We are a toy maker with our own tool room, plastics shop and hand-assembly line, and we already sell a battery charger and clip-on propeller guards.
We want a palm-sized camera quadcopter for beginners from eight years up, to be sold in toy shops at the cheap end.

1. 100,000 a year. Where two solutions meet the other needs, the cheaper one wins.
2. Within 170 x 170 mm over the turning propellers and 55 mm high. No more than 80 g ready to fly.
3. The body stands at least 12 mm clear of the floor, so that it can start from a carpet.
4. Six minutes of hover on one 3.7 V lithium cell, at a mean draw of 16 W or less.
5. Full lift of at least 1.5 times the weight. Rotors turn at 22,000 rpm at most, the speed our guards are tested for.
6. It takes our guards, one per rotor. Each has a tongue of 4.5 x 2.5 mm (the 2.5 mm lies radially) that enters from above on the outward diagonal, centred 7.3 mm from the rotor's axis. They clear rotors up to 68 mm.
7. A live 720p picture on a phone, control at 50 m, and height held without the pilot's help.
8. The pilot can tell front from rear at a glance, also at dusk.
9. The customer changes the battery without tools while the craft stands on its feet. It is charged outside the craft by our keyed plug, two poles at 2 mm pitch. It must stay in place in a crash.
10. If a rotor is blocked, all four lose power within 0.3 s. EN 71-1 and EN IEC 62115 apply.
11. No damage from a flat drop of 0.3 m onto its feet.
12. Our repair bench can change a motor, board or camera with one screwdriver and no soldering iron.
13. For use indoors and on calm, dry days.

## Design

**What the rotors must do**

1. **Loads.** I aim for 70 g, so each rotor carries 17.5 g in a hover. At the 80 g limit, full lift must be 120 g. A 0.3 m drop brings 0.07 x 9.81 x 0.3 = 0.21 J into the feet, at 2.4 m/s.

2. **Propellers of 62 mm.** I estimate 16,300 rpm and 1.1 mN m each in a hover. Lift grows with speed squared, so 22,000 rpm gives (22/16.3)² = 1.8 times as much, or 127 g in all. A 55 mm propeller of the same shape would lift (55/62)⁴ = 0.62 of that, 79 g, less than the limit mass. A 68 mm one fits the guards, but needs 10% more torque for the same lift and so heats the windings 20% more.

3. **Brushed coreless motors, 8.5 x 20 mm, direct drive.** Gears would add four gear pairs to break. Brushless motors last longer but need four dearer controllers. At 0.8 mN m per ampere, a hover takes 1.4 A; its estimated 1.1 mN m is only 8% under the rated 1.2, so torque and winding heat must be measured over a six-minute hover. At 3.7 V and 22,000 rpm the back voltage is 22,000/12,000 = 1.83 V. The current is then (3.7 - 1.83)/0.75 = 2.5 A, giving about 2 mN m, which is what the propeller asks. The motor's two sintered sleeves carry the shaft.

**Arms that also hold the wiring**

4. **One moulded frame.** Separate or folding arms would put joints at the roots, where bending is greatest, and the size limit is met without folding. A circuit board used as the frame would be cheap, but each crash would load its solder joints.

5. **Two thin upright trusses per motor, in a V.** Each is stiff vertically, and the V holds the motor sideways. They are 1.4 mm thick at front and rear and 1.7 mm along the sides. Depth falls from 15.6 mm at the front root to about 9.4 mm at the motor. PA6 suits thin arms that must bend without cracking.

6. **Motor cups and legs.** Six crush ribs, 8.3 mm across, grip the 8.5 mm can, which stands on a step. The hollow leg below lets the leads out and takes a soft foot. A loop outside each cup has an opening 5.1 mm wide and about 3 mm deep for the guard's tongue.

7. **Leads under the side trusses.** They lie in 1.4 mm grooves with nubs that pinch them, and reach the board through hollow buttresses. No lead crosses a rotor's path.

**Battery on top, electronics below**

8. **A 600 mAh pack, 42.5 x 25 x 7.8 mm, 16 g.** It holds 0.6 x 3.7 = 2.2 Wh. It lies above the boards, its middle 0.85 mm ahead of the rotors' centre. A bay underneath would mean turning the craft over.

9. **A roof hatch with a pull ring.** It hinges at the front and opens to 105 degrees, so its own weight keeps it open. The pack then slides out aft. When shut, two springy tongues catch under the deck and stand 0.5 mm behind the pack. Canopy ribs lie 0.7 mm above it.

10. **Two boards.** The side walls leave under 28 mm of width, too little for everything on one board. The flight board hangs under the decks, and the video board hangs on four posts below it. Nothing is wired to the belly pan. A customer's spare pack may have its poles reversed, which could start a fire, so a transistor behind the battery socket, which isn't in the model yet, must block a reversed cell. With 5 milliohms it drops 0.05 V at full throttle, which costs about 2% of the full lift.

11. **Blocked rotors.** A blocked motor would draw 3.7/0.75 = 4.9 A. A 10 milliohm shunt and a gain of 50 turn that into 2.45 V, which the controller can read on its 2.8 V supply. A full cell gives 4.2/0.75 = 5.6 A and so 2.8 V, the very end of that range, so the gain must come down. The controller stops all four motors after 0.2 s.

12. **Sensing and radio.** A barometer behind open-cell foam holds the height. The control antenna is 31 mm of wire, a quarter wave at 2.4 GHz, led into the left front truss away from the battery. The Wi-Fi antenna takes the right one.

13. **Front and rear.** Red propellers and two white lamps mark the front; the rear propellers are black.

**Making, at 100,000 a year**

- Frame: moulded PA6. Four slides form the truss windows.
- Canopy, hatch, nose, camera bracket and pan: moulded ABS with 1.1 mm skins on the shells. Slides are needed only for the lamp recesses, the catches and the lens hole.
- Propellers: moulded PP, one mould per hand, run in both colours. Four ribs, 1.0 mm across, grip the 1.2 mm shaft.
- Feet: moulded TPE. Pads: die-cut foam. Boards: FR4, etched, placed and reflowed; through-hole parts are soldered afterwards.
- Bought: motors, pack, camera, lamps, connectors, switch, twelve 1.4 x 5 and two 1.4 x 7 tapping screws.

**Assembly**

1. Thread each motor's plug down its cup and out of the leg; press in the motor. Lay the leads and push in the feet.
2. Screw in the flight board, lay its antenna and plug in the motors.
3. Slide in the pack, unplugged. Lay the hatch in its open cradles.
4. Lower the canopy with its lamps glued in; it closes the cradles. Drive its two rear screws, then plug in the lamps and the flight board's end of the link between the boards.
5. Put camera and bracket into the nose. Two screws from below join nose, frame and canopy.
6. Fit the video board, connect link, ribbon and antenna to it, then fit the pan.
7. Press on the propellers, each hand on its own motor. Plug in the pack and test a hover.

Repairs run backwards from there. Apart from the control antenna, which stays on its board, all leads to the boards plug in, and the lamp plugs are smaller than the motor plugs, so they can't be swapped.

**Check against the brief**

- 1, cost: not costed; parts, moulds and labour must be priced before release. The nine moulds' cavities are to be worked out for 400,000 feet and 200,000 propellers of each hand a year.
- 2, size: met, 151 x 154 x 48.9 mm. Mass: about 70 g by estimate; to be weighed.
- 3, clearance: met, 16 mm.
- 4, draw: missed until the pulses are faster, then to be tested. The motors take 4 x 3.3 = 13 W and the boards up to 1.9 W, so 16 W leaves little for switching losses. Time: likewise. Using 80% of 2.2 Wh at 16 W gives 6.7 minutes. As modelled, the current pulses aren't smoothed, so the pack must give the full 4 x 1.4 A plus 0.5 A for the boards: about 6 A or 22 W, which is over the limit and uses up that 80% in under 5 minutes. The controller must therefore pulse them fast enough to keep the current up between pulses, through a transistor across each motor, as diodes, dropping 0.4 V for a third of the time, would waste 4 x 1.4 x 0.4/3 = 0.7 W. The losses of all transistors, including 0.1 W in the one against a reversed cell, have to fit into the 0.9 W left. Still to be worked out are the pulses' rate, for which the winding's inductance must be measured, and the transistors' drivers.
- 5, lift: to be tested, 1.8 times 70 g expected in bursts. The 108 g left at 9 A are enough only up to 108/1.5 = 72 g, so the craft must be weighed first. Speed: to be tested, since the estimate sits at the limit. A full cell's 4.2 V would give about 24,000 rpm, so the controller holds each motor to a mean of 2.5 A.
- 6, guards: met. The loop fits the tongue, and the rotor leaves 3 mm of radius.
- 7, picture: the camera gives 720p; the link, the range and the height hold are to be tested.
- 8, front and rear: to be tested at dusk.
- 9, battery: tool-free change met, and so are the plug's two poles at 2 mm pitch. Its key must still be matched to your charger's. The ring's pull and the hold in a crash are to be tested.
- 10, stop: set to 0.2 s, to be tested. The faster pulses hide the 4.9 A, so the controller must know a blocked motor by a current too high for the pulses' length. Standards: to be tested. The tool-free hatch must be cleared with the test house early.
- 11, drop: to be tested. I expect about 30 MPa in the arms against the nylon's 50.
- 12, repair: met for access and plugs. Crush ribs are flattened once, so the grip on a second motor is to be tested.
- 13, dry use: met; there are no seals.

Weak spots:
- Stress grows with the root of drop height, so a 1 m drop would reach about 55 MPa and may break an arm, which means a new frame.
- Brushes wear out.
- Full throttle draws over 10 A through a battery plug rated at 9 A steady and 15 A peak, so it is for bursts only. The controller must cut the total to 9 A before the plug gets hot, after a time to be found by test; that leaves 108 g of lift.
- Packs must be ordered with the right polarity. Once its transistor is added, a reversed one is blocked, which is to be tested, but it leaves the craft dead.

The model that follows still lacks the faster pulses (with the transistor across each motor and the new way to know a blocked one), the transistor against a reversed cell, the lower gain and the cut to 9 A. All hold up its release, the pulses for your 16 W and six minutes.

design.py (build123d, millimetres) builds the pieces and their assembly, and ends with product, the parts list, where each made piece names the folder of its shop programs. Its other words: bodies: what moves as one, the first standing still; joins: how the copies of a body hold; joints: a tree, each at 0 in the pose drawn; after: joints that move first; holds_by: the pair that keeps a setting, or hand, or load; stops: copies that meet at the end of a range; cables: drawn only; order: each copy with the way it comes from, and how far; show: about six seconds of the product at work; comes_out: pulls right out; limbs: a latch, tab or flap that bends as part of its piece; yearly: how many are made in a year; spec: the ratings, loads, sizes and flows of such a product; turn: leaves its place by turning; drives: what moves each axis; balances: it walks, flies, swims or balances. Part 1 of 2:

FILE: design.py
"""Palm-sized brushed camera quadcopter. The nose points to -y, the craft's left is +x, the feet stand on z = 0."""
import math
from functools import cache

from build123d import *


DRAFT = 0.6
WALL = 1.2
SKIN = 1.1  # wall of canopy, hatch, nose and pan
SHUT_OFF, LAND_PROUD = 3, 0.05  # the lean of inner faces along which a mould's halves go on to shut on each other, and their lands' least height

# Tapping screws for plastics, 1.4 x 5, and 1.4 x 7 through nose and ledge
SCREW_D, SCREW_L, NOSE_SCREW_L, SCREW_HEAD_D, SCREW_HEAD_H = 1.4, 5, 7, 2.7, 1.15
PILOT_D, PILOT_DEPTH, CLEAR_D, BOSS_D = 1.1, 4.8, 1.7, 3.2
WELL_D, WELL_BOSS_D, WELL_FLOOR = 3.2, 5.2, 1  # wells that take a screw's head

# Motors, size 8520
MOTOR_X, MOTOR_Y = 44.5, 46
CAN_D, CAN_L, CAN_Z = 8.5, 20, 19.4
SHAFT_D, SHAFT_OUT = 1.2, 5
CAN_HOLE_D, CAN_HOLE_R = 0.9, 3

# Propellers
PROP_Z = CAN_Z + CAN_L + 0.5
HUB_D, HUB_H, HUB_BORE_D, HUB_BORE_DEPTH = 4.5, 9, 1.25, 4.5
HUB_RIBS, HUB_RIB_D, HUB_GRIP = 4, 0.3, 0.2  # crush ribs in the bore, so much tighter than the shaft
BLADE_ROWS = [  # radius, leading edge, trailing edge, height of the middle, pitch angle, thickness
    (1.2, 1.3, -1.5, 5.3, 36, 1.3), (3.5, 1.8, -2.3, 5.3, 32, 1.05), (7, 2.7, -3.4, 5.3, 25, 0.9), (11, 3.5, -4.3, 5.3, 21, 0.85),
    (16, 4, -4.8, 5.4, 17, 0.85), (20.5, 4.1, -4.8, 5.4, 14, 0.85), (24.5, 3.8, -4.4, 5.5, 12, 0.85), (27.5, 3.2, -3.6, 5.5, 11, 0.85),
    (29.5, 2.3, -2.6, 5.5, 10, 0.85), (30.6, 1.3, -1.6, 5.5, 10, 0.8), (31, 0.5, -0.8, 5.5, 10, 0.8)]
BLADE_EDGE, BLADE_CAMBER = 0.6, 0.035
ROTORS = {  # name: side in x, side in y, turning seen from above (1 anticlockwise), angle of the blades
    "front left": (1, -1, -1, 54), "front right": (-1, -1, 1, 135), "rear right": (-1, 1, -1, 48), "rear left": (1, 1, 1, 131)}

# Frame: seen from the front, its top and its underside fall toward the motors
FRAME_TOP, TOP_KNEE, TOP_FALL = 38.8, 18.4, 0.42
FRAME_FOOT, FOOT_KNEE, FOOT_FALL = 23.2, 24.6, 0.24
SIDE_T, END_T, TRUSS_Z = 1.7, 1.4, 28  # thickness of the side trusses, and of those at front and rear, at TRUSS_Z
APEX, FRONT_ROOT, REAR_ROOT = (24, 8), (18.2, -30.4), (18.7, 28.8)
ROOT_LAP = 1.7  # the front trusses run so far into the side walls
RAIL_PROUD, RAIL_H = 0.5, 2.2
BEAD_OUT, BEAD_H, BEAD_L = 0.45, 1.5, 6
GROOVE_W, GROOVE_H, GROOVE_MIDDLE, PINCH_W, PINCH_D = 1.4, 1.4, -SIDE_T / 2, 1, 0.8  # for the motor leads, which nubs pinch
ANTENNA_D, ANTENNA_GROOVE, ANTENNA_MIDDLE, ANTENNA_RAIL, ANTENNA_END = 0.8, 1, -0.8, 0.7, 23  # under the front trusses
CLIP_L, CLIP_H = 7.5, 1.3
TRUSSES = {  # name: root, motor's side in y, way that the outer face looks (1 left of the run), its distance from the motor's axis, pull of the slide
    "front": (FRONT_ROOT, -1, -1, 4.5, (0, -1, 0)), "front side": (APEX, -1, 1, 4, (1, 0, 0)),
    "rear side": (APEX, 1, -1, 4.3, (1, 0, 0)), "rear": (REAR_ROOT, 1, 1, 4.4, (0, 1, 0))}
TRUSS_WINDOWS = {  # corners on the outer face: along the truss, z
    "front": [[(1.6, 36.5), (10.8, 33.7), (12.5, 24.2), (1.6, 25.6)], [(12.3, 33.2), (23.2, 29.7), (23.2, 22.3), (14.2, 23.8)]],
    "front side": [[(6, 32.8), (25, 29), (26, 22.9), (6, 25.2)], [(27, 28.7), (48.3, 24.9), (48.3, 20.9), (28, 22.7)]],
    "rear side": [[(4, 33.2), (21.5, 29.3), (23, 23.4), (4, 25.7)], [(23, 29), (35, 26.4), (35, 21.9), (24.5, 23.2)]],
    "rear": [[(3.3, 36.5), (15.8, 32.7), (18.8, 23.7), (3.3, 26.3)], [(17.3, 32.1), (25.6, 29.4), (25.6, 22.7), (20.2, 23.5)]]}
WINDOW_R = 0.7

CUP_D, CUP_WAIST, CUP_FOOT, CUP_BORE_D = 11.7, 18, 15.8, 8.55
CRUSH_D, CRUSH_H, CRUSH_GRIP = 0.7, 5.8, 0.2  # ribs in the seat, so much tighter than the can
FLUTES, FLUTE_D = 12, 1
LEG_D, LEG_TOP, LEG_FOOT, LEG_BORE_D = 8.6, 14, 7.6, 6.2
LEAD_SLOT_W, LEAD_SLOT_X = 1.7, MOTOR_X + 0.2
LUG_W, LUG_REACH, LUG_Z, LUG_H, LUG_WALL, LUG_R = 7.4, 10, 21.9, 2.7, 1.15, 0.9
FOOT_D, FOOT_TIP_D, FOOT_BAND, FOOT_STEM_H, FOOT_HOLE_D = 7.7, 4.2, 1.2, 4, 3
FOOT_GRIP, FOOT_BARB = 0.2, 0.1  # the stem is larger than the leg's bore, and has two barbs

BODY_FRONT, BODY_REAR, BODY_X, BODY_FOOT_X, FLARE_Z = -30.4, 27.8, 15.1, 17.6, 28
SPREAD_Y = (-19, -27.5)  # between these the side walls spread to the front roots
TALL_END = 9.5
SIDE_WINDOW = [(-15.6, 40), (-15.3, 28.4), (-7, 27.3), (-0.6, 28), (-0.2, 40)]
SIDE_WINDOW_R = (0, 2.5, 2.2, 4, 0)
HOUSING = [(14, 0.7), (17.8, 0.7), (24.7, 4.4), (23.3, 8), (23.9, 9.6), (21.9, 14.2), (14, 14.2)]
HOUSING_TOP = 34.2
BUTTRESS = [(14, 4.4), (23.2, 7.3), (23.8, 9.6), (21.7, 14), (14, 9.2)]
BUTTRESS_POCKET = [(16.5, 7.4), (22, 9.3), (21.2, 12), (16.5, 9.2)]
POST, POST_D, POST_TOP, POST_FOOT = (19.2, 27.8), 3.7, 38.3, 26.5
POST_WEB, WEB_FOOT = 4.4, 7.2  # how far the rear truss runs on past its root: at the top, and where it meets the side wall
NECK_D, PEG_D, PEG_L = 2.7, 2, 3.2
DECK_Z, DECK_TOP = 29.3, 30.5
LEDGE_X, LEDGE_Y, FRONT_DECK, REAR_DECK = 9.8, -37.2, (-27.2, -15.6), 0
BULKHEAD_TOP, GUIDE_TOP, GUIDE_FLARE, RAMP_H = 37.2, 32.8, 4, 0.6  # the bay's front wall, its rails and their lead-ins
CRADLE_TOP, CRADLE_T, GATE_W, GATE_T = 39.8, 2.2, 3.6, 1.45  # the hatch's cradles, and the tab on the bulkhead that the frame is filled through
NOSE_SCREW, PAN_SCREWS = (7.3, -33.2), [(14.3, -25.3), (19.6, 4.3)]
SPIGOT_Z, NOSE_WELL_FLOOR = DECK_TOP - 0.4, 0.8  # the canopy's front bosses stand in recesses of the ledge
COLLAR_D, COLLAR_BORE_D, COLLAR_H = 7.2, 5.3, 0.7  # collars under the ledge locate the nose by its wells

# Battery: a 752540 pouch with its protection board. The bay takes packs to 43.5 x 26 x 8.5
CELL_W, CELL_L, CELL_H, CELL_PLAY = 25, 42.5, 7.8, 0.5
BAY_FRONT, BAY_X, BAY_TOP = -22.6, CELL_W / 2 + CELL_PLAY, DECK_TOP + 8.5
CELL_Y = BAY_FRONT + CELL_PLAY + CELL_L / 2
CELL_PAD_W, CELL_PAD_L, CELL_PAD_T, CELL_PAD_Y, CELL_PAD_Z = 8, 12, 3, -6, 41

# Canopy
CROWN_ROWS = [  # y; height of the crown; x and z of the slot's edge; x and z of the ridge; z of the flank; z of the shoulder
    (-46, 34.5, 5.8, 34, 8.3, 33.8, 33.2, 32), (-41, 36.9, 6.1, 36.2, 8.4, 36.2, 35.9, 35.2), (-36, 38.9, 6.4, 38.4, 8.5, 39, 39.2, 38.7),
    (-29, 41.2, 6.6, 40.6, 8.6, 42.5, 42.5, 41.6), (-21, 43.5, 6.8, 42.4, 8.7, 44.7, 44.3, 42.7), (-11, 44.9, 6.9, 43.1, 8.9, 45.6, 44.8, 42.7),
    (0, 45, 7, 42.6, 9.1, 45.4, 44.3, 42), (10, 43.8, 7.1, 41.5, 9.5, 44.6, 43.4, 41.3), (21, 42, 7.5, 41, 10.3, 43.4, 42.3, 40.8),
    (32, 41, 8, 40.6, 11.2, 42, 41.4, 40.4)]
FLANK_X, SHOULDER_X, SKIRT_Z = 14, 18.3, 39.4
RIDGE_BLEND, SHOULDER_BLEND = 1, 0.7
LIP_TIP, TOOTH, CHEEK_KINK, BROW_END = (0, -44.1, 30.5), (14.9, -41, 25.2), (14.8, -40.6, 31.5), (17.3, -35.9, 38.9)
BROW_BEND, BRIDGE = (6.3, -42.2, 35.7), [(0, -43.95, 33), (0, -43.2, 35.8), (4.5, -42.95, 33.4)]
CHEEK_Z, CHEEK_END = 26.8, BODY_FRONT - 0.2
PRONG_END = [(7, 21), (16.6, 30.6)]
SLOT_ROWS = [(6.7, -28.4), (6.7, -22), (7.1, -11), (7.2, 12), (7.7, 22)]  # half width, y
SLOT_PEAK = -29.3
EAR_D, EAR_H, EAR_WELL_D = 5.1, 2.7, 3
EAR_WEB, EAR_WEB_H = [(17.3, 23.6), (18.2, 23.6), (20, 25.5), (19, 30.1), (17.3, 29.9)], 1.3
ROOF_RIB_X, ROOF_RIB_T, ROOF_RIB_Y = 10.6, 1, (-20, 24)  # ribs that keep the battery down
LAMP_RECESS, LAMP_DEPTH = [(7, 33.9), (13.9, 31.2), (16.1, 38)], 1
LED_X, LED_Z, LED_SEAT, LED_D = 12.3, 33.9, -36.4, 3

# Battery hatch. Its pins lie in the frame's cradles, which the canopy closes. It opens past the upright, and stays there by its weight.
HINGE_Y, HINGE_Z, KNUCKLE_D, PIN_D, PIN_L, PIN_PLAY, HATCH_OPEN = -24.4, 39.2, 2.6, 1.8, 1.9, 0.1, 105
CHEEK_T, SIDE_PLAY, STOP_ARM, INNER_RIB_X = 1.3, 0.2, 3.2, 2.6
HATCH_GAP, HATCH_FRONT_GAP = 0.3, 0.6
GABLE_END, PANEL_Y, PANEL_Z, RIB_T, RIB_TOP = 9, 13.5, 40.3, 1, 41.5
RING_Y, RING_Z, RING_D, RING_HOLE_D, RING_T, RING_TILT = 31.1, 41.8, 13.7, 8, 1.1, 12.5
ARROW = [(0, 19.8), (2.8, 23.6), (-2.8, 23.6)]
DIMPLE_Y, DIMPLE_D, DIMPLE_DEPTH = 14.5, 1.4, 0.15
NOTCH_X, NOTCH_FLARE, NOTCH_Y = (2.8, 5.6), 0.5, (0.7, 4.7)  # slots in the deck; y is measured from the tongues' front edges
TONGUE_T, TONGUE_W, TONGUE_STEP, TONGUE_TIP = 1.3, 3.7, 1, 0.4
BARB, BARB_ANGLE, LEAD_IN, LEAD_ANGLE = 0.7, 55, 2.5, 34  # the barbs reach BARB under the deck; their faces' angles to the pull
TONGUE_X, TONGUE_Y = NOTCH_X[1] - 0.2, CELL_Y + CELL_L / 2 + CELL_PLAY
HATCH_X, CHEEK_X = SLOT_ROWS[3][0] - HATCH_GAP, SLOT_ROWS[0][0] - HATCH_GAP

# Nose, camera and belly pan
BELLY_Z, BELLY_CHAMFER = 16, 1.2
NOSE_PLAN = [(0, -42.5), (7, -41.4), (13.8, -39.65), (16.2, -35.6), (17.1, BODY_FRONT - 0.2)]  # the first three lie on a curve
NOSE_TOP, NOSE_LAP = 30.3, 1  # behind the canopy's lip
LENS_Z, LENS_D, LENS_FRONT, LENS_PLAY = 23.1, 5.4, -42.5, 0.4
CAMERA_W, CAMERA_FRONT, CAMERA_BACK, CAMERA_PLAY = 8, -39.7, -37.1, 0.2
BRACKET_X, BRACKET_T, BRACKET_FRONT, PAD_Z, PAD_SQUEEZED = 9, 1.05, CAMERA_BACK + 0.2, LENS_Z + 1.3, 1
PAD_RAMP, PAD_RAMP_H = 0.7, 1.4  # the bracket's lead-in for the camera's pad
PAN_POST_D = 3.9
WING, WING_Z = [(16.8, 0.3), (18, 0.3), (24.5, 3.9), (24.5, 12.4), (21.9, 14.2), (16.8, 14.2)], 21.7
VENT_W, VENT_L, VENT_X, VENT_Y = 1.6, 9, (-9, -4.5, 0, 4.5, 9), (-9, 8, 20)

# Boards
BOARD_T = 0.8
FLIGHT_Z, FLIGHT_X, FLIGHT_Y, FLIGHT_CUT = 24, 13.4, (-22.3, 26), 1.5
FLIGHT_SCREWS, BOARD_HOLE_D = [(10.6, -19.3), (10.6, 17.5)], 1.7
# Four posts pass through notches of the flight board and locate it. The video board hangs on them by two pegs and two screws.
POSTS_X, POSTS_Y, POST_PLAY = 14, (-17.4, 1.6), 0.15
VIDEO_PEGS, VIDEO_SCREWS = ([(side * POSTS_X, POSTS_Y[0]), (-side * POSTS_X, POSTS_Y[1])] for side in (1, -1))
VIDEO_Z, VIDEO_NECK, VIDEO_Y, VIDEO_EAR, VIDEO_PEG_D = 20.4, 9.6, (-29.4, 2.2), 2.1, 1.6

BARO_AT, FOAM_W, FOAM_T, GASKET_T, GASKET_HOLE_D = (-4.6, 18.3), 5.2, 1.5, 1.5, 3.4
RIBBON_SOCKET_Y, MODULE_Y, COAX_AT, ANTENNA_AT, ANTENNA_HOLE_D = -24.2, -6.5, (4.5, -0.4), (7.7, -21.1), 0.7

# Wire-to-board connectors of the JST ACH size, 1.2 mm pitch, for the motors and the link
POLE_PITCH, SOCKET_L, SOCKET_H, SOCKET_WALL, WIRE_Z, WIRE_D, PLUG_GRIP = 1.2, 4.3, 1.4, 0.8, 0.8, 0.6, 0.02
MOTOR_SOCKET_X, MOTOR_SOCKET_Y = 9.4, {-1: 4.6, 1: 10.6}
LINK_SOCKET, VIDEO_SOCKET = (-9.4, -12.5), (10.9, -12.5)
# The lamps have side-entry connectors of the JST SUR size, 0.8 mm pitch, so that lamp and motor leads can't be swapped
LAMP_SOCKET, LAMP_PITCH, LAMP_SOCKET_SIZE, LAMP_WIRE_D = (2.9, -19.8), 0.8, (3.8, 2.7, 1.75), 0.4
LAMP_NOSE_SIZE, LAMP_GRIP_SIZE = (2.2, 1.8, 1), (3, 1.2, 1.4)  # the plug inside and outside its socket
# Battery connector of 2 mm pitch, and slide switch of the size OS102011MA1Q. Both face aft through the tail
POWER_AT, POWER_PITCH, POWER_SIZE, POWER_PIN_D, POWER_WIRE_D = (-1.8, 22.6), 2, (6.2, 6.6, 4.2), 1, 1.5
POWER_MOUTH, PLUG_NOSE, PLUG_BODY, LEG_OUT = 5.4, 4, 7, 0.7  # from the pins to the mouth; the plug inside and outside it; legs beyond the board
SWITCH_AT, SWITCH_SIZE, SWITCH_PITCH, SWITCH_HOLE_D, SWITCH_LUG_X, SWITCH_LUG_D = (7.7, 23.8), (8.6, 4.4, 4.4), 2, 0.9, 4.1, 1.5
KNOB_W, KNOB_L, KNOB_TRAVEL, TAIL_PLAY = 2, 4, 2, 0.3


def lean(height, draft=DRAFT):
    """How far a drafted wall leans over that height."""
    return abs(height) * math.tan(math.radians(draft))


def top_z(x):
    return FRAME_TOP - TOP_FALL * max(abs(x) - TOP_KNEE, 0)


def foot_z(x):
    return FRAME_FOOT - FOOT_FALL * max(abs(x) - FOOT_KNEE, 0)


def whole(half):
    """An outline's half at +x, completed by its mirror image."""
    return [*half, *[(-x, y) for x, y in reversed(half) if x]]


def oblong(x0, x1, y0, y1):
    return [(x0, y0), (x1, y0), (x1, y1), (x0, y1)]


def grown(outline, by):
    """The outline with each side moved outward."""
    turn = math.copysign(1, sum(a[0] * b[1] - b[0] * a[1] for a, b in zip(outline, [*outline[1:], outline[0]])))
    corners = []
    for before, at, after in zip([outline[-1], *outline], outline, [*outline[1:], outline[0]]):
        m, n = ((Vector(b) - Vector(a)).normalized().cross(Vector(0, 0, turn)) for a, b in ((before, at), (at, after)))
        corner = Vector(at) + (m + n) * (by / (1 + m.dot(n)))
        corners.append((corner.X, corner.Y))
    return corners


def faceted(*rings):
    """A solid with flat faces through rings of corners."""
    faces = [Face(Wire.make_polygon(rings[0])), Face(Wire.make_polygon(rings[-1]))]
    for low, high in zip(rings, rings[1:]):
        faces += [Face(Wire.make_polygon([low[k - 1], low[k], high[k], high[k - 1]])) for k in range(len(low))]
    return Solid(Shell(faces)).fix()


def level(outline, z):
    return [(x, y, z) for x, y in outline]


def drafted(outline, z0, z1, draft=DRAFT):
    """The outline at z0, drawn to z1 and narrowing on the way."""
    return faceted(level(outline, z0), level(grown(outline, -lean(z1 - z0, draft)), z1))


def along_y(outline, y0, y1):
    """An outline in x and z, drawn along y."""
    return Solid.extrude(Face(Wire.make_polygon([(x, y0, z) for x, z in outline])), (0, y1 - y0, 0))


def along_x(outline, x0, x1):
    """An outline in y and z, drawn along x."""
    return Solid.extrude(Face(Wire.make_polygon([(x0, y, z) for y, z in outline])), (x1 - x0, 0, 0))


def block(x0, x1, y0, y1, z0, z1):
    return Solid.make_box(x1 - x0, y1 - y0, z1 - z0, Plane((x0, y0, z0)))


def peg(at, d, z0, z1, draft=DRAFT):
    """A round boss, or the pin for a hole: d across at z0, narrowing toward z1."""
    base = Plane((*at, z0), x_dir=(1, 0, 0), z_dir=(0, 0, z1 - z0))
    return Solid.make_cone(d / 2, d / 2 - lean(z1 - z0, draft), abs(z1 - z0), base) if draft else Solid.make_cylinder(d / 2, abs(z1 - z0), base)


def rod(start, way, d, length):
    return Solid.make_cylinder(d / 2, length, Plane(start, z_dir=way))


def turned(profile, at=(0, 0)):
    """A profile in radius and z, revolved about an upright axis."""
    return Solid.revolve(Face(Wire.make_polygon([(at[0] + r, at[1], z) for r, z in profile])), 360, Axis((*at, 0), (0, 0, 1)))


def pilot(at, z, depth):
    """A tapping screw's pilot hole with its lead-in; a negative depth goes down."""
    r, lead = PILOT_D / 2, math.copysign(0.3, depth)
    return turned([(0, z), (r + 0.2, z), (r, z + lead), (r, z + depth), (0, z + depth)], at)


def pair(*shapes):
    """The shapes at +x and their mirror images."""
    return [*shapes, *(shape.mirror(Plane.YZ) for shape in shapes)]


def blended(corners, blends):
    """A closed outline whose corners are blended over those lengths."""
    corners, edges, ends = [Vector(c) for c in corners], [], []
    for before, at, after, blend in zip([corners[-1], *corners], corners, [*corners[1:], corners[0]], blends):
        ends.append((at + (before - at).normalized() * blend, at, at + (after - at).normalized() * blend))
    for (start, at, end), (following, _, _), blend in zip(ends, [*ends[1:], ends[0]], blends):
        edges += [Edge.make_bezier(start, at, end)] * bool(blend) + [Edge.make_line(end, following)]
    return Wire(edges)


# ---- Frame

def truss_axes(name):
    """A truss's root, the way that it runs, the way that its outer face looks, and its length to the motor."""
    root, side, hand, offset, _ = TRUSSES[name]
    reach = Vector(MOTOR_X, side * MOTOR_Y) - Vector(root)
    run = reach.normalized().rotate(Axis.Z, hand * math.degrees(math.asin(offset / reach.length)))
    return Vector(root), run, run.rotate(Axis.Z, hand * 90), reach.dot(run)


def on_truss(name, along, out=0):
    root, run, outward, length = truss_axes(name)
    point = root + run * (length if along is None else along) + outward * out
    return point.X, point.Y


def strip(name, inner, outer, start=0, end=None):
    """A band along a truss in plan, measured from its outer face."""
    return [on_truss(name, start, inner), on_truss(name, end, inner), on_truss(name, end, outer), on_truss(name, start, outer)]


def side_strip(inner, outer, short=0):
    """The band along both side trusses, mitred at the apex."""
    front, rear = truss_axes("front side"), truss_axes("rear side")
    mitre = (front[2] + rear[2]) / (1 + front[2].dot(rear[2]))
    return [point for out, way in ((inner, 1), (outer, -1)) for point in [
        on_truss("front side", front[3] - short, out), (APEX[0] + mitre.X * out, APEX[1] + mitre.Y * out), on_truss("rear side", rear[3] - short, out)][::way]]


def upright(outline):
    """A wall that has this outline at TRUSS_Z and thins upward."""
    return drafted(grown(outline, lean(TRUSS_Z - LEG_TOP)), LEG_TOP, FRAME_TOP + 1)


def layer(low, high=None):
    """What lies between two heights over the frame's underside, or from there to its top."""
    reach = MOTOR_X + LUG_REACH
    upper = [(x, foot_z(x) + high) for x in (reach, FOOT_KNEE, 0)] if high is not None else [(x, top_z(x)) for x in (reach, TOP_KNEE, 0)]
    return along_y([*[(x, foot_z(x) + low) for x in (0, FOOT_KNEE, reach)], *upper], -2 * MOTOR_Y, 2 * MOTOR_Y)


def truss_windows(name, reach=1):
    """The windows of a truss, as the pins of its slide form them; the pins reach so far beyond the outer face."""
    pull, span = Vector(TRUSSES[name][4]), 2 * (reach + MOTOR_Y)
    band = drafted(strip(name, -SIDE_T - RAIL_PROUD - 0.3, reach, -span, span), LEG_TOP, PROP_Z, 0)
    pins = []
    for window in TRUSS_WINDOWS[name]:
        corners = [Vector(*on_truss(name, along), z) for along, z in window]
        outline = Face(Wire.make_polygon([corner - pull * corner.dot(pull) for corner in corners]))
        pins.append(Solid.extrude(outline.fillet_2d(WINDOW_R, outline.vertices()), pull * span) & band)
    return pins


def lead_grooves():
    """The ways of the motor leads: slots in the legs, grooves under the side rails, and the notch at the apex."""
    groove = drafted(side_strip(GROOVE_MIDDLE - GROOVE_W / 2, GROOVE_MIDDLE + GROOVE_W / 2, 4.6), LEG_TOP, FRAME_TOP, 0) & layer(-3, GROOVE_H)
    groove -= [peg(on_truss(name, along, GROOVE_MIDDLE + way * (PINCH_W + PINCH_D) / 2), PINCH_D, LEG_TOP, FRAME_TOP, 0)
               for name in ("front side", "rear side") for along in (8, truss_axes(name)[3] / 2, truss_axes(name)[3] - 13) for way in (-1, 1)]
    notch = block(APEX[0] - 3, APEX[0] - 0.2, APEX[1] - 2.9, APEX[1] + 2.9, LEG_TOP, FRAME_FOOT + GROOVE_H)
    slots = [drafted(oblong(LEAD_SLOT_X - LEAD_SLOT_W / 2, LEAD_SLOT_X + LEAD_SLOT_W / 2, *sorted((side * (MOTOR_Y - 2), side * (MOTOR_Y - CUP_D / 2 - 0.6)))), LEG_FOOT - 1, CAN_Z - 1) for side in (-1, 1)]
    return [groove, notch, *slots]


def antenna_groove():
    """Out through the side wall and along the underside of a front truss; nubs pinch the wire."""
    edges = ANTENNA_MIDDLE - ANTENNA_GROOVE / 2, ANTENNA_MIDDLE + ANTENNA_GROOVE / 2
    groove = drafted(strip("front", *edges, -ROOT_LAP - 2, ANTENNA_END + 1), LEG_TOP, FRAME_TOP, 0) & layer(-3, ANTENNA_D + 0.1)
    return groove - [peg(on_truss("front", along, ANTENNA_MIDDLE + way * (ANTENNA_D - 0.1 + PINCH_D) / 2), PINCH_D, LEG_TOP, FRAME_TOP, 0)
                     for along in (3, ANTENNA_END / 2, ANTENNA_END - 2) for way in (-1, 1)]


def lug_place(side):
    return Location((MOTOR_X, side * MOTOR_Y, 0), (0, 0, side * 45))


def lug_plan(inset=0):
    return oblong(CUP_BORE_D / 2 - 0.5, LUG_REACH - inset, inset - LUG_W / 2, LUG_W / 2 - inset)


def cup(side):
    """A motor cup with its leg, and the lug for a propeller guard."""
    r = CUP_D / 2
    shell = turned([(0, LEG_FOOT), (LEG_D / 2 - lean(LEG_TOP - LEG_FOOT, 1), LEG_FOOT), (LEG_D / 2, LEG_TOP), (r - lean(CUP_WAIST - CUP_FOOT), CUP_FOOT),
                    (r, CUP_WAIST), (r - lean(FRAME_TOP - CUP_WAIST), FRAME_TOP), (0, FRAME_TOP)], (MOTOR_X, side * MOTOR_Y))
    lug = Solid.extrude(Face(blended(level(lug_plan(), LUG_Z), (0, LUG_R, LUG_R, 0))), (0, 0, LUG_H)) - drafted(lug_plan(LUG_WALL), LUG_Z - 1, LUG_Z + LUG_H + 1, 0)
    return [shell & layer(-CAN_Z), lug.moved(lug_place(side))]


def round_motor(side, radius, angle):
    at = Vector(MOTOR_X, side * MOTOR_Y) + Vector(radius, 0).rotate(Axis.Z, angle)
    return at.X, at.Y


def cup_bores(side):
    """The motor's seat, with flutes between its lands."""
    flutes = [peg(round_motor(side, CUP_BORE_D / 2 - 0.05, (k + 0.5) * 360 / FLUTES), FLUTE_D + 0.1, HOUSING_TOP, CAN_Z) for k in range(FLUTES)]
    return [peg((MOTOR_X, side * MOTOR_Y), CUP_BORE_D, CAN_Z, HOUSING_TOP, -DRAFT), *flutes]


def crush_ribs(side):
    """Narrow ribs on every second land, which the can flattens as it goes in."""
    r, top = CRUSH_D / 2, CAN_Z + CRUSH_H
    profile = [(0, CAN_Z), (r, CAN_Z), (r - lean(CRUSH_H, 0.5), top - 0.6), (0.1, top), (0, top)]
    return [turned(profile, round_motor(side, (CAN_D - CRUSH_GRIP) / 2 + r - lean(CRUSH_H / 2, 0.5), k * 720 / FLUTES)) for k in range(FLUTES // 2)]


def leg_bore(side):
    return peg((MOTOR_X, side * MOTOR_Y), LEG_BORE_D, LEG_FOOT, CAN_Z)


def body_plan(inset=0, front=BODY_FRONT):
    return whole([(FRONT_ROOT[0] - inset, front), (FRONT_ROOT[0] - inset, SPREAD_Y[1] - inset / 5), (BODY_X - inset, SPREAD_Y[0] - inset / 5), (BODY_X - inset, BODY_REAR - inset)])


def flare(inset, y0, y1):
    """The side walls' skirt, which spreads to the rim of the belly pan."""
    return along_y(whole([(BODY_FOOT_X - inset, FRAME_FOOT), (BODY_X - 0.4 - inset, FLARE_Z + 0.4)]), y0, y1)


def under_decks():
    """The room for the flight board, open below, and the hollows of the buttresses."""
    plan = body_plan(WALL + 0.1, LEDGE_Y - 3)
    room = drafted(grown(plan, 0.1), FRAME_FOOT, DECK_Z, SHUT_OFF)
    hollow = grown(HOUSING, -WALL)
    door = drafted(oblong(BODY_X - 3, BODY_X + 1, hollow[0][1] + 0.3, hollow[-1][1] - 0.3), FRAME_FOOT, DECK_Z - 1)
    return [room, flare(WALL + 0.15, SPREAD_Y[1] + 1, POST[1] - 5), drafted(hollow, FRAME_FOOT - 1, HOUSING_TOP - WALL), door]


def over_decks():
    """The battery bay, open above."""
    return drafted(grown(body_plan(WALL + 0.1, LEDGE_Y), lean(FRAME_TOP + 1 - DECK_TOP)), FRAME_TOP + 1, DECK_TOP)


def under_post():
    """The rear truss's underside rises on toward the post, clear of the belly pan's post."""
    inner = POST[0] - 1
    wedge = along_y([(inner, FRAME_FOOT - 1), (FOOT_KNEE, FRAME_FOOT - 1), (FOOT_KNEE, FRAME_FOOT), (inner, FRAME_FOOT + FOOT_FALL * (FOOT_KNEE - inner))], POST[1] - 3, MOTOR_Y)
    leaning = drafted(oblong(inner, MOTOR_X, POST[1] - 3, MOTOR_Y), FRAME_FOOT - 1, POST_FOOT, SHUT_OFF)
    return (wedge & leaning) - peg(POST, NECK_D, LEG_TOP, POST_FOOT, 0)


def web_foot():
    """The foot of the rear truss's web, which spreads to the battery's rail."""
    root, run, outward, _ = truss_axes("rear")
    side = [(0, FRAME_FOOT), (-WEB_FOOT, FRAME_FOOT), (-WEB_FOOT, GUIDE_TOP), (-POST_WEB - 1.2, GUIDE_TOP), (-POST_WEB + 0.2, GUIDE_TOP + 2.6), (0, GUIDE_TOP + 2.6)]
    outline = Face(Wire.make_polygon([root + run * along + outward + Vector(0, 0, z) for along, z in side]))
    return Solid.extrude(outline, outward * -(END_T + 2)) & upright(strip("rear", -END_T, 0, -WEB_FOOT - 1))


def guide_rails():
    """The battery's rails, with flared mouths; the side windows interrupt them."""
    outer, inside, mouth = BODY_X - 0.15, BODY_X - WALL, FRONT_DECK[1] - 0.2
    front = [(BAY_X, BAY_FRONT - 0.5), (BAY_X, mouth - GUIDE_FLARE), (inside, mouth), (outer, mouth), (outer, BAY_FRONT - 0.5)]
    rear = [(inside, REAR_DECK + 0.1), (BAY_X, REAR_DECK + 1.5), (BAY_X, BODY_REAR - GUIDE_FLARE), (outer - 0.7, BODY_REAR - 0.1), (outer, BODY_REAR - 0.1), (outer, REAR_DECK + 0.1)]
    return [drafted(rail, DECK_TOP, GUIDE_TOP) for rail in (front, rear)]


def catch_slot():
    """The slot in the deck that a tongue of the hatch goes through, flared at the top."""
    (x0, x1), land = NOTCH_X, DECK_Z + 0.4
    return along_y([(x0, DECK_Z), (x1, DECK_Z), (x1, land), (x1 + NOTCH_FLARE, DECK_TOP), (x0 - NOTCH_FLARE, DECK_TOP), (x0, land)], *(TONGUE_Y + y for y in NOTCH_Y))


def cradle():
    """A bearing for a pin of the hatch, open above with a lead-in."""
    r, x = PIN_D / 2 + PIN_PLAY, CHEEK_X + SIDE_PLAY
    fork = drafted(oblong(x - 0.05, x + CRADLE_T, HINGE_Y - r - WALL, BAY_FRONT), DECK_TOP, CRADLE_TOP, 0.5)
    mouth = along_x([(HINGE_Y - r, HINGE_Z), (HINGE_Y + r, HINGE_Z), (HINGE_Y + r, CRADLE_TOP - 0.3), (HINGE_Y + r + 0.2, CRADLE_TOP),
                     (HINGE_Y - r - 0.2, CRADLE_TOP), (HINGE_Y - r, CRADLE_TOP - 0.3)], 0, LEDGE_X)
    return fork - [rod((0, HINGE_Y, HINGE_Z), (1, 0, 0), 2 * r, LEDGE_X), mouth]


def gate_plan():
    return oblong(-GATE_W / 2, GATE_W / 2, BAY_FRONT - GATE_T, BAY_FRONT)


def board_posts():
    """They grow out of the decks and the side walls, and end in a lead-in for the flight board."""
    room, end, top, r = Part() + under_decks(), VIDEO_Z + BOARD_T, HOUSING_TOP - WALL, BOSS_D / 2
    posts = [turned([(0, end), (r - 0.35, end), (r - lean(FLIGHT_Z - end), end + 0.4), (r + lean(top - FLIGHT_Z), top), (0, top)], (POSTS_X, y)) for y in POSTS_Y]
    ties = [drafted(oblong(POSTS_X, BODY_FOOT_X, y + 0.3 - WALL, y + 0.3), top, FRAME_FOOT) for y in POSTS_Y]
    return [*(solid for part in posts + ties for solid in (part & room).solids()), *((post & block(0, MOTOR_X, -MOTOR_Y, MOTOR_Y, 0, FRAME_FOOT)).solid() for post in posts)]


def tail_openings():
    """For the battery socket and the switch's knob, on the seam between frame and belly pan."""
    socket, knob, knob_z = POWER_SIZE[0] / 2 + TAIL_PLAY, (KNOB_W + KNOB_TRAVEL) / 2 + TAIL_PLAY, FLIGHT_Z - (SWITCH_SIZE[2] + KNOB_W) / 2
    def opening(x, half, low, high):
        slope = lean(FRAME_FOOT - low, 3)
        above = [(x + half + slope, FRAME_FOOT), (x + half, high), (x - half, high), (x - half - slope, FRAME_FOOT)] if high > FRAME_FOOT else [(x + half + slope, high), (x - half - slope, high)]
        return along_y([(x - half, low), (x + half, low), *above], FLIGHT_Y[1], BODY_REAR + 1)
    return [opening(POWER_AT[0], socket, FLIGHT_Z - POWER_SIZE[2] - TAIL_PLAY, FLIGHT_Z + TAIL_PLAY), opening(SWITCH_AT[0], knob, knob_z - TAIL_PLAY, FRAME_FOOT)]


def frame_pilots():
    """Pilot holes that open downward, on the left side."""
    return [pilot(at, z, PILOT_DEPTH) for places, z in ((FLIGHT_SCREWS, FLIGHT_Z + BOARD_T), (PAN_SCREWS, FRAME_FOOT)) for at in places]


def video_pilots():
    return [pilot(at, VIDEO_Z + BOARD_T, PILOT_DEPTH) for at in VIDEO_SCREWS]


@cache
def make_frame():
    inside, tip = BODY_X - WALL - 0.1, FRAME_FOOT - PEG_L
    with BuildPart() as arms:
        add([upright(strip("front", -END_T, 0, -ROOT_LAP)), upright(side_strip(-SIDE_T, 0)), upright(strip("rear", -END_T, 0, -POST_WEB)), upright(BUTTRESS)])
        add(layer(0), mode=Mode.INTERSECT)
        add(web_foot())
        add(upright(side_strip(-SIDE_T - RAIL_PROUD, RAIL_PROUD)) & layer(0, RAIL_H))
        add([upright(strip(name, -SIDE_T - RAIL_PROUD, RAIL_PROUD, truss_axes(name)[3] - CLIP_L)) & layer(-CLIP_H, 0) for name in ("front side", "rear side")])
        add([upright(strip(name, -0.5, BEAD_OUT, start)) & layer(0, BEAD_H) for name, start in (("front", 0.6), ("rear", 3))])
        add(upright(strip("front", -END_T - ANTENNA_RAIL, -0.6, -ROOT_LAP - 1)) & layer(0, BEAD_H + 0.1))
        add([upright(strip(name, -0.5, BEAD_OUT - 0.1, truss_axes(name)[3] - BEAD_L)) & layer(0) for name in TRUSSES])
        add(drafted(HOUSING, FRAME_FOOT, HOUSING_TOP))
        add([drafted(BUTTRESS_POCKET, FRAME_TOP + 1, HOUSING_TOP), *(window for name in TRUSSES for window in truss_windows(name))], mode=Mode.SUBTRACT)
        add([*cup(-1), *cup(1)])
        add([*cup_bores(-1), *cup_bores(1), leg_bore(-1), leg_bore(1), *lead_grooves()], mode=Mode.SUBTRACT)
        add([*crush_ribs(-1), *crush_ribs(1)])
    with BuildPart() as body:
        # side walls, which step down toward the tail
        add(drafted(body_plan(-0.1), FRAME_FOOT, FRAME_TOP))
        add(along_x([(TALL_END, FRAME_TOP + 1), (TALL_END + 0.3, DECK_TOP), (BODY_REAR + 1, DECK_TOP), (BODY_REAR + 1, FRAME_TOP + 1)], -TOP_KNEE, TOP_KNEE), mode=Mode.SUBTRACT)
        add(flare(0, SPREAD_Y[1] + 1, POST[1] - 3.5))
        add(Solid.extrude(Face(blended([(0, y, z) for y, z in SIDE_WINDOW], SIDE_WINDOW_R)), (TOP_KNEE, 0, 0)) - block(0, inside - 1, -MOTOR_Y, MOTOR_Y, 0, PROP_Z + 1), mode=Mode.SUBTRACT)
        add(block(-MOTOR_X, 0, -MOTOR_Y, MOTOR_Y, 0, PROP_Z), mode=Mode.SUBTRACT)
    with BuildPart() as fittings:  # what holds the battery, the hatch, the nose and the boards
        add([block(0, LEDGE_X, LEDGE_Y, FRONT_DECK[0], DECK_Z, DECK_TOP), peg(NOSE_SCREW, COLLAR_D, DECK_Z - COLLAR_H, DECK_TOP, 0),
             drafted(oblong(-1, BODY_X + 0.9, BAY_FRONT - WALL, BAY_FRONT), DECK_TOP, BULKHEAD_TOP), *guide_rails(), cradle()])
        add(block(-2, 0, -MOTOR_Y, 0, 0, PROP_Z), mode=Mode.SUBTRACT)
        x, y = PAN_SCREWS[0]
        add([*(peg(at, BOSS_D, DECK_Z, FLIGHT_Z + BOARD_T) for at in FLIGHT_SCREWS), peg(PAN_SCREWS[0], BOSS_D, DECK_Z, FRAME_FOOT),
             drafted(oblong(x, x + 2.5, y - 1.2, y + 1.2), DECK_Z, FRAME_FOOT), peg(PAN_SCREWS[1], BOSS_D, HOUSING_TOP - WALL, FRAME_FOOT), *board_posts()])
        # the rear post, with a peg for the belly pan
        add(turned([(0, tip), (PEG_D / 2 - 0.3, tip), (PEG_D / 2, tip + 0.4), (PEG_D / 2, FRAME_FOOT), (NECK_D / 2, FRAME_FOOT), (NECK_D / 2, POST_FOOT - 0.5),
                    (POST_D / 2, POST_FOOT), (POST_D / 2 - lean(POST_TOP - POST_FOOT), POST_TOP), (0, POST_TOP)], POST))
    with BuildPart() as frame:
        add([body.part, arms.part])
        add([*under_decks(), over_decks(), under_post(), antenna_groove(), peg(POST, EAR_D + 0.4, FRAME_TOP + 1, POST_TOP, 0)], mode=Mode.SUBTRACT)
        add([block(0, inside, FRONT_DECK[1], REAR_DECK, DECK_Z, DECK_TOP), catch_slot(),
             block(LEDGE_X, FRONT_ROOT[0] - WALL - 0.1, BODY_FRONT - 1, FRONT_DECK[0], DECK_Z, DECK_TOP)], mode=Mode.SUBTRACT)
        # ramps on the decks' rear edges, for the battery
        add([along_x([(y - 2, DECK_TOP), (y + 0.2, DECK_TOP - RAMP_H), (y + 0.2, DECK_TOP)], 0, BAY_X) for y in (FRONT_DECK[1], BODY_REAR)], mode=Mode.SUBTRACT)
        add(fittings.part)
        bore, mouth = COLLAR_BORE_D / 2, DECK_Z - COLLAR_H
        add([*frame_pilots(), pilot(POST, POST_TOP, -PILOT_DEPTH), peg(NOSE_SCREW, CLEAR_D, DECK_Z, DECK_TOP, 0), peg(NOSE_SCREW, BOSS_D + 0.5, SPIGOT_Z, DECK_TOP, 0),
             turned([(0, mouth), (bore + 0.3, mouth), (bore, mouth + 0.3), (bore, DECK_Z), (0, DECK_Z)], NOSE_SCREW)], mode=Mode.SUBTRACT)
        mirror(about=Plane.YZ)
        add([drafted(gate_plan(), DECK_TOP, CRADLE_TOP), *(peg(at, VIDEO_PEG_D, VIDEO_Z + BOARD_T, VIDEO_Z - 0.6, 3) for at in VIDEO_PEGS)])
        add([*video_pilots(), tail_openings()[0]], mode=Mode.SUBTRACT)
    return frame.part


def make_foot():
    stem, top = (LEG_BORE_D + FOOT_GRIP) / 2, LEG_FOOT + FOOT_STEM_H
    with BuildPart() as foot:
        with BuildSketch(Plane.XZ):
            Polygon((0, 0), (FOOT_TIP_D / 2, 0), (FOOT_D / 2 - 0.05, LEG_FOOT - FOOT_BAND), (FOOT_D / 2, LEG_FOOT), (stem, LEG_FOOT),
                    *((stem + out, LEG_FOOT + z + up) for z in (0.9, 2.4) for out, up in ((0, 0), (FOOT_BARB, 0.1), (0, 1))), (stem - 0.5, top), (FOOT_HOLE_D / 2 + 0.2, top), (FOOT_HOLE_D / 2, LEG_FOOT - 2), (FOOT_HOLE_D / 4, 2.5), (0, 2.5), align=None)
        revolve(axis=Axis.Z)
        fillet(foot.edges().filter_by(GeomType.CIRCLE).sort_by(Axis.Z)[0], 0.6)
    return foot.part


# ---- Propellers

def blade_line(row, hand, share):
    """A point of a blade's camber line; share runs from 0 at the trailing edge to 1 at the leading edge."""
    radius, lead, trail, height, pitch, _ = row
    y = trail + (lead - trail) * share
    return Vector(radius, hand * y, height + y * math.tan(math.radians(pitch)) + BLADE_CAMBER * (lead - trail) * (4 * share * (1 - share) - 1))


def blade_section(row, hand):
    shares = (0, 0.15, 0.4, 0.65, 0.88, 1)
    halves = [(BLADE_EDGE + (row[5] - BLADE_EDGE) * full) / 2 / math.cos(math.radians(row[4])) for full in (0, 0.6, 0.97, 1, 0.65, 0)]
    back, face = ([blade_line(row, hand, share) + Vector(0, 0, way * half) for share, half in zip(shares, halves)] for way in (1, -1))
    return Wire([Edge.make_spline(back, parameters=shares), Edge.make_line(back[-1], face[-1]), Edge.make_spline(face, parameters=shares), Edge.make_line(face[0], back[0])])


@cache
def make_propeller(hand):
    """hand: 1 turns anticlockwise seen from above, -1 clockwise."""
    r = HUB_D / 2
    with BuildPart() as propeller:
        with BuildSketch(Plane.XZ):
            with BuildLine():
                Polyline((0, HUB_H), (0, HUB_BORE_DEPTH), (HUB_BORE_D / 2, HUB_BORE_DEPTH), (HUB_BORE_D / 2, 0.3), (HUB_BORE_D / 2 + 0.3, 0),
                         (r - lean(HUB_BORE_DEPTH, 1), 0), (r, HUB_BORE_DEPTH), (r, HUB_H - r))
                RadiusArc((r, HUB_H - r), (0, HUB_H), -r)
            make_face()
        revolve(axis=Axis.Z)
        rib = turned([(0, 0.3), (0.03, 0.3), (HUB_RIB_D / 2, 0.8), (HUB_RIB_D / 2, HUB_BORE_DEPTH), (0, HUB_BORE_DEPTH)], ((SHAFT_D - HUB_GRIP + HUB_RIB_D) / 2, 0))
        add([rib.rotate(Axis.Z, (k + 0.5) * 360 / HUB_RIBS) for k in range(HUB_RIBS)])
        blade = Solid.make_loft([blade_section(row, hand) for row in BLADE_ROWS])
        add([blade, blade.rotate(Axis.Z, 180)])
    return propeller.part


def make_propeller_cw():
    return make_propeller(-1)


def make_propeller_ccw():
    return make_propeller(1)


# ---- Canopy

def crown_section(row, inset):
    y, crown, edge_x, edge_z, ridge_x, ridge_z, flank_z, shoulder_z = row
    low = TOOTH[2] - 3
    half = [(0, crown), (edge_x, edge_z), (ridge_x, ridge_z), (FLANK_X, flank_z), (SHOULDER_X, shoulder_z), (SHOULDER_X + lean(shoulder_z - low, 1), low)]
    tight = 1 - inset / SKIN / 2
    blends = [0, 0, RIDGE_BLEND * tight, 2.6, SHOULDER_BLEND * tight, 0]
    return blended([(x, y, z) for x, z in grown(whole(half), -inset)], [*blends, *blends[:0:-1]])


def facet(a, b, c, inset=0):
    """The plane of a facet of the canopy's face, looking outward."""
    a, b, c = Vector(a), Vector(b), Vector(c)
    normal = (b - a).cross(c - a).normalized()
    normal *= math.copysign(1, normal.X - normal.Y)
    return Plane(a - normal * inset, z_dir=normal)


def lamp_facet(inset=0):
    return facet(CHEEK_KINK, BROW_END, BROW_BEND, inset)


def face_facets(inset):
    cheek_end = Vector(SHOULDER_X + 0.1, BODY_FRONT - 1, BROW_END[2])
    return [facet(LIP_TIP, TOOTH, CHEEK_KINK, inset), lamp_facet(inset), facet(TOOTH, CHEEK_KINK, BROW_END, inset), facet(*BRIDGE, inset),
            facet(BROW_END, cheek_end, cheek_end + Vector(lean(10, 1), 0, -10), inset)]


def behind(plane):
    return Solid.make_box(200, 200, 100, Plane(plane.from_local_coords((-100, -100, -100)), plane.x_dir, plane.z_dir))


@cache
def canopy_body(inset=0):
    """The canopy as a solid, or the room that lies inset inside it."""
    body = Solid.make_loft([crown_section(row, inset) for row in CROWN_ROWS])
    for plane in face_facets(inset):
        for half_space in pair(behind(plane)):
            body = (body & half_space).solid()
    (x0, y0), (x1, y1) = PRONG_END
    notch = whole([(x0, y0), (x1, y1), (x1 + 6, y1 - 4), (x1 + 6, y1 + 9)])
    return (body - drafted(grown(notch, inset + lean(10, 2)), SKIRT_Z + 10, TOOTH[2] - 5, 2)).solid()


def under_canopy():
    """What lies under the canopy's lower edge."""
    far = 2 * MOTOR_Y
    cheeks = along_x([(TOOTH[1] - 5, 0), (TOOTH[1] - 5, TOOTH[2]), (TOOTH[1], TOOTH[2]), (TOOTH[1] + 3, CHEEK_Z), (CHEEK_END - lean(SKIRT_Z - CHEEK_Z, 3), CHEEK_Z),
                      (CHEEK_END, SKIRT_Z), (far, SKIRT_Z), (far, 0)], -far, far)
    lip = along_y(whole([(0, LIP_TIP[2]), (TOOTH[0], TOOTH[2]), (TOOTH[0], 0)]), -far, TOOTH[1] + 3)
    return [cheeks, lip]


def lamp_recess(reach=3):
    """A lamp's recess and hole, as the slide forms them."""
    recess = Solid.extrude(Face(blended([(x, LIP_TIP[1] - reach, z) for x, z in LAMP_RECESS], (0.8, 0.6, 0.8))), (0, reach + 10, 0)) - behind(lamp_facet(LAMP_DEPTH))
    return recess + rod((LED_X, LED_SEAT, LED_Z), (0, -1, 0), LED_D + 0.1, LED_SEAT - LIP_TIP[1] + reach)


def slot_plan(gap=0, front_gap=0, end=PRONG_END[1][1]):
    rows = [(0, SLOT_PEAK + front_gap), (SLOT_ROWS[0][0] - gap, SLOT_ROWS[0][1] + front_gap), *[(x - gap, y) for x, y in SLOT_ROWS[1:] if y < end]]
    return whole([*rows, (rows[-1][0], end)])


def ear_well():
    return peg(POST, EAR_WELL_D, POST_TOP + WELL_FLOOR, POST_TOP + 6, 0)


@cache
def make_canopy():
    roof = CROWN_ROWS[5][5] + 2
    with BuildPart() as fittings:  # what stands inside the shell
        add(drafted(oblong(LAMP_RECESS[0][0] - SKIN, SHOULDER_X + 1, LIP_TIP[1], LED_SEAT), roof, LAMP_RECESS[1][1] - SKIN) - behind(lamp_facet(LAMP_DEPTH + SKIN)))
        add(drafted(grown(oblong(LED_X - 2.6, LED_X + 2.6, LIP_TIP[1], LED_SEAT), lean(roof - LED_Z)), roof, LED_Z - 2.6))
        add(drafted(oblong(LED_X + 2.1, SHOULDER_X + 1, LIP_TIP[1], LED_SEAT + 3), roof, LED_Z + 1.5) - behind(lamp_facet(LAMP_DEPTH + SKIN)))
        add(peg(NOSE_SCREW, BOSS_D + 0.3, roof, SPIGOT_Z))
    with BuildPart() as canopy:
        add(canopy_body())
        add(canopy_body(SKIN).cut(*pair(*fittings.solids())), mode=Mode.SUBTRACT)
        add(under_canopy(), mode=Mode.SUBTRACT)
        add(drafted(slot_plan(), SKIRT_Z - 2, roof, 0), mode=Mode.SUBTRACT)
        # keepers over the hatch's pins, and the ribs over the battery
        keeper = block(SLOT_ROWS[0][0] + 0.1, CHEEK_X + PIN_L, HINGE_Y - PIN_D / 2 - 0.3, HINGE_Y + PIN_D / 2 + 0.3, HINGE_Z + PIN_D / 2 + PIN_PLAY, roof)
        rib = drafted(grown(oblong(ROOF_RIB_X - ROOF_RIB_T / 2, ROOF_RIB_X + ROOF_RIB_T / 2, *ROOF_RIB_Y), lean(2)), roof, BAY_TOP)
        rib -= along_x([(ROOF_RIB_Y[1] - 3, BAY_TOP), (ROOF_RIB_Y[1] + 1, BAY_TOP), (ROOF_RIB_Y[1] + 1, SKIRT_Z + 0.6)], 0, SHOULDER_X)
        add(pair(keeper & canopy_body(SKIN / 2), rib & canopy_body(SKIN / 2)))
        add(pair(peg(POST, EAR_D, POST_TOP, POST_TOP + EAR_H, 2), drafted(EAR_WEB, SKIRT_Z, SKIRT_Z + EAR_WEB_H, 3)))
        add(pair(ear_well(), peg(POST, CLEAR_D, POST_TOP, POST_TOP + EAR_H, 0), pilot(NOSE_SCREW, SPIGOT_Z, NOSE_SCREW_L), lamp_recess()), mode=Mode.SUBTRACT)
    return canopy.part


# ---- Battery hatch

def gable(drop, reach=HATCH_X + 0.8):
    """All that lies under the hatch's arched top, lowered by drop."""
    def section(y, crown, edge_x, edge_z):
        eaves = crown + (edge_z - crown) * reach / edge_x
        return Wire.make_polygon([(x, y, z) for x, z in whole([(0, crown - drop), (reach, eaves - drop), (reach, BELLY_Z)])])
    return Solid.make_loft([section(*row[:4]) for row in CROWN_ROWS[2:9]])


def under_slope(drop):
    """All that lies under the slope from the arch down to the flat panel, lowered by drop."""
    fall = (CROWN_ROWS[7][1] - PANEL_Z) / (PANEL_Y - GABLE_END)
    return along_x([(SLOT_PEAK - 9, BELLY_Z - 1), (SLOT_PEAK - 9, PANEL_Z + 7 * fall), (PANEL_Y - 7 - drop * 0.4, PANEL_Z + 7 * fall - drop),
                    (PANEL_Y - drop * 0.4, PANEL_Z - drop), (RING_Y, PANEL_Z - drop), (RING_Y, BELLY_Z - 1)], -TOP_KNEE, TOP_KNEE)

def ring_plane(drop=0):
    return Plane((0, RING_Y, RING_Z - drop), x_dir=(1, 0, 0), z_dir=Vector(0, 0, 1).rotate(Axis.X, RING_TILT))


def barb_face():
    """The face of a barb that takes hold under the deck, from the tongue out to the crest, in x and z."""
    crest, high = NOTCH_X[1] + BARB, DECK_Z + 0.05
    return [(TONGUE_X, high), (crest, high - (crest - TONGUE_X) / math.tan(math.radians(BARB_ANGLE)))]


def tongue():
    """A springy catch with a pointed tip. Its front edge stops the battery, and its step stands on the deck."""
    (outer, high), (crest, hook) = barb_face()
    root, under, tip = PANEL_Z - 0.5, PANEL_Z - SKIN, hook - 0.15 - LEAD_IN
    point = crest - LEAD_IN * math.tan(math.radians(LEAD_ANGLE))
    profile = [(outer - TONGUE_T - 0.4, root), (outer - TONGUE_T - 0.4, under), (outer - TONGUE_T, under - 0.4), (outer - TONGUE_T + 0.12, tip),
               (max(point, outer - TONGUE_T + 0.12 + TONGUE_TIP), tip), (crest, hook - 0.15), (crest, hook), (outer, high), (outer, root)]
    front, rear = TONGUE_Y + 0.12, TONGUE_Y + TONGUE_W
    side = [(TONGUE_Y, PANEL_Z), (front, DECK_TOP), (TONGUE_Y + TONGUE_STEP, DECK_TOP), (front + TONGUE_STEP, tip - 0.1), (rear - 0.5, tip - 0.1), (rear, PANEL_Z)]
    return along_y(profile, TONGUE_Y, rear) & along_x(side, 0, TOP_KNEE)


def hatch_plan():
    return drafted(slot_plan(HATCH_GAP, HATCH_FRONT_GAP, PANEL_Y + 1), DECK_TOP, FRAME_TOP + 9, 0)


def cheek():
    """A rib along the hatch's edge with its knuckle and pin. When the hatch is fully open, the rib's nose lies on the bulkhead."""
    face = BAY_FRONT - WALL + lean(HINGE_Z - STOP_ARM - DECK_TOP) - HINGE_Y
    nose, heel = (Vector(0, HINGE_Y, HINGE_Z) + Vector(0, face, -arm).rotate(Axis.X, -HATCH_OPEN) for arm in (STOP_ARM, 0))
    rib = along_x([(nose.Y, HINGE_Z + 6), (nose.Y, nose.Z), (heel.Y, heel.Z), (BAY_FRONT, PANEL_Z - SKIN),
                   (PANEL_Y, PANEL_Z - SKIN), (PANEL_Y, HINGE_Z + 6)], CHEEK_X - CHEEK_T, CHEEK_X)
    r = PIN_D / 2
    pin = turned([(0, 0), (r, 0), (r, PIN_L - 0.3), (r - 0.3, PIN_L), (0, PIN_L)]).moved(Location((CHEEK_X, HINGE_Y, HINGE_Z), (0, 90, 0)))
    return (rib & gable(SKIN / 2) & under_slope(SKIN / 2)) + rod((CHEEK_X, HINGE_Y, HINGE_Z), (-1, 0, 0), KNUCKLE_D, CHEEK_T) + pin


def inner_rib():
    """It stiffens the hatch at the hinge, and its flat part carries the battery's pad."""
    start, end = CELL_PAD_Y - CELL_PAD_L / 2, CELL_PAD_Y + CELL_PAD_L / 2
    side = [(HINGE_Y - 3, HINGE_Z + 6), (HINGE_Y - 3, HINGE_Z + 0.8), (HINGE_Y, BAY_TOP + 0.4), (HINGE_Y + 6, BAY_TOP + 0.4), (start, CELL_PAD_Z), (end, CELL_PAD_Z),
            (end + 5, CELL_PAD_Z + 2.5), (end + 5, HINGE_Z + 6)]
    plate = drafted(oblong(INNER_RIB_X - 0.5, INNER_RIB_X + 0.5, SLOT_PEAK, PANEL_Y), HINGE_Z + 6, BAY_TOP, 0.5)
    return along_x(side, 0, CHEEK_X) & plate & gable(SKIN / 2)


@cache
def make_hatch():
    side, under = HATCH_X, PANEL_Z - SKIN
    with BuildPart() as ring:
        add(peg((0, RING_Y), RING_D, under - 2, RING_Z + 4, 0))
        add(behind(ring_plane()) - behind(ring_plane(RING_T)), mode=Mode.INTERSECT)
    with BuildPart() as hatch:
        add(hatch_plan())
        add(gable(0) & under_slope(0), mode=Mode.INTERSECT)
        add(gable(SKIN) & under_slope(SKIN), mode=Mode.SUBTRACT)
        # the flat panel between two ribs, and the pull ring
        add(block(-side, side, PANEL_Y - 0.3, RING_Y, under, PANEL_Z) - peg((0, RING_Y), RING_D - 1.6, under - 1, RING_Z, 0))
        add(pair(along_x([(GABLE_END + 1, RIB_TOP - 0.9), (PANEL_Y - 0.3, under), (RING_Y, under), (RING_Y, RING_Z), (GABLE_END + 1, RIB_TOP)], side - RIB_T, side)))
        add(along_x([(ARROW[1][1] + 1, under - 0.01), (RING_Y + 1, under - 0.01), (RING_Y + 1, RING_Z - RING_T + 0.3)], -RING_D, RING_D), mode=Mode.SUBTRACT)
        add(ring.part)
        add([peg((0, RING_Y), RING_HOLE_D, under - 1, RING_Z + 4, 0), drafted(ARROW, under - 1, RING_Z, 0),
             peg((0, DIMPLE_Y), DIMPLE_D, PANEL_Z, PANEL_Z - DIMPLE_DEPTH, 30)], mode=Mode.SUBTRACT)
        add(pair(cheek(), inner_rib(), tongue()))
    return hatch.part


# ---- Nose, camera bracket and belly pan

def tub_rings(plan, top, inset):
    """A tub with this plan at its top, drafted walls and a chamfer round its floor."""
    knee = BELLY_Z + BELLY_CHAMFER + inset * 0.4
    wall = inset + lean(top - knee, 1)
    return [level(grown(plan, -wall - knee + BELLY_Z + inset), BELLY_Z + inset), level(grown(plan, -wall), knee), level(grown(plan, -inset), top)]


def nose_tub(inset=0, past=6):
    rings = tub_rings(whole([*NOSE_PLAN, (NOSE_PLAN[-1][0], BODY_FRONT + past)]), NOSE_TOP + 2, inset)
    return Solid.make_loft([Wire([Edge.make_spline([Vector(p) for p in (*ring[-2:], *ring[:3])], parameters=range(5)), *Wire.make_polygon(ring[2:-1], close=False).edges()])
                            for ring in rings], ruled=True)


def pan_tub(inset=0, past=6):
    return faceted(*tub_rings(whole([(BODY_FOOT_X, BODY_FRONT - past), (BODY_FOOT_X, BODY_REAR - 3.5), (BODY_X + 0.1, BODY_REAR + 0.1)]), FRAME_FOOT, inset))


def shut_off_lands(wall_x, top, y0, y1):
    """Lands inside both walls at a tub's open end. They thicken toward the floor, so that the core leans by SHUT_OFF where it leaves the piece."""
    return pair(drafted(oblong(wall_x - LAND_PROUD - lean(top - BELLY_Z, SHUT_OFF), wall_x + 2 * SKIN, y0, y1), BELLY_Z, top + 1, SHUT_OFF))


def nose_room(past=6):
    """The nose's inside, which runs on past its open end. The lands fade into the walls as these close in."""
    top, (x, end) = CHEEK_Z + NOSE_LAP, NOSE_PLAN[-1]
    return nose_tub(SKIN, past).cut(*shut_off_lands(x - SKIN - lean(NOSE_TOP + 2 - top, 1), top, NOSE_PLAN[-2][1], end + past + 2))


def pan_room(past=6):
    """The pan's inside, which runs on past its open end. The lands end in the front screw wells."""
    return pan_tub(SKIN, past).cut(*shut_off_lands(BODY_FOOT_X - SKIN, FRAME_FOOT, BODY_FRONT - past - 2, PAN_SCREWS[0][1]))


def over_nose():
    """What lies over the nose's upper edge, which hides behind the canopy's lip."""
    return along_y(whole([(0, NOSE_TOP), (3, NOSE_TOP), (TOOTH[0] - 4, CHEEK_Z + NOSE_LAP), (MOTOR_X, CHEEK_Z + NOSE_LAP), (MOTOR_X, PROP_Z + 9)]), -2 * MOTOR_Y, 0)
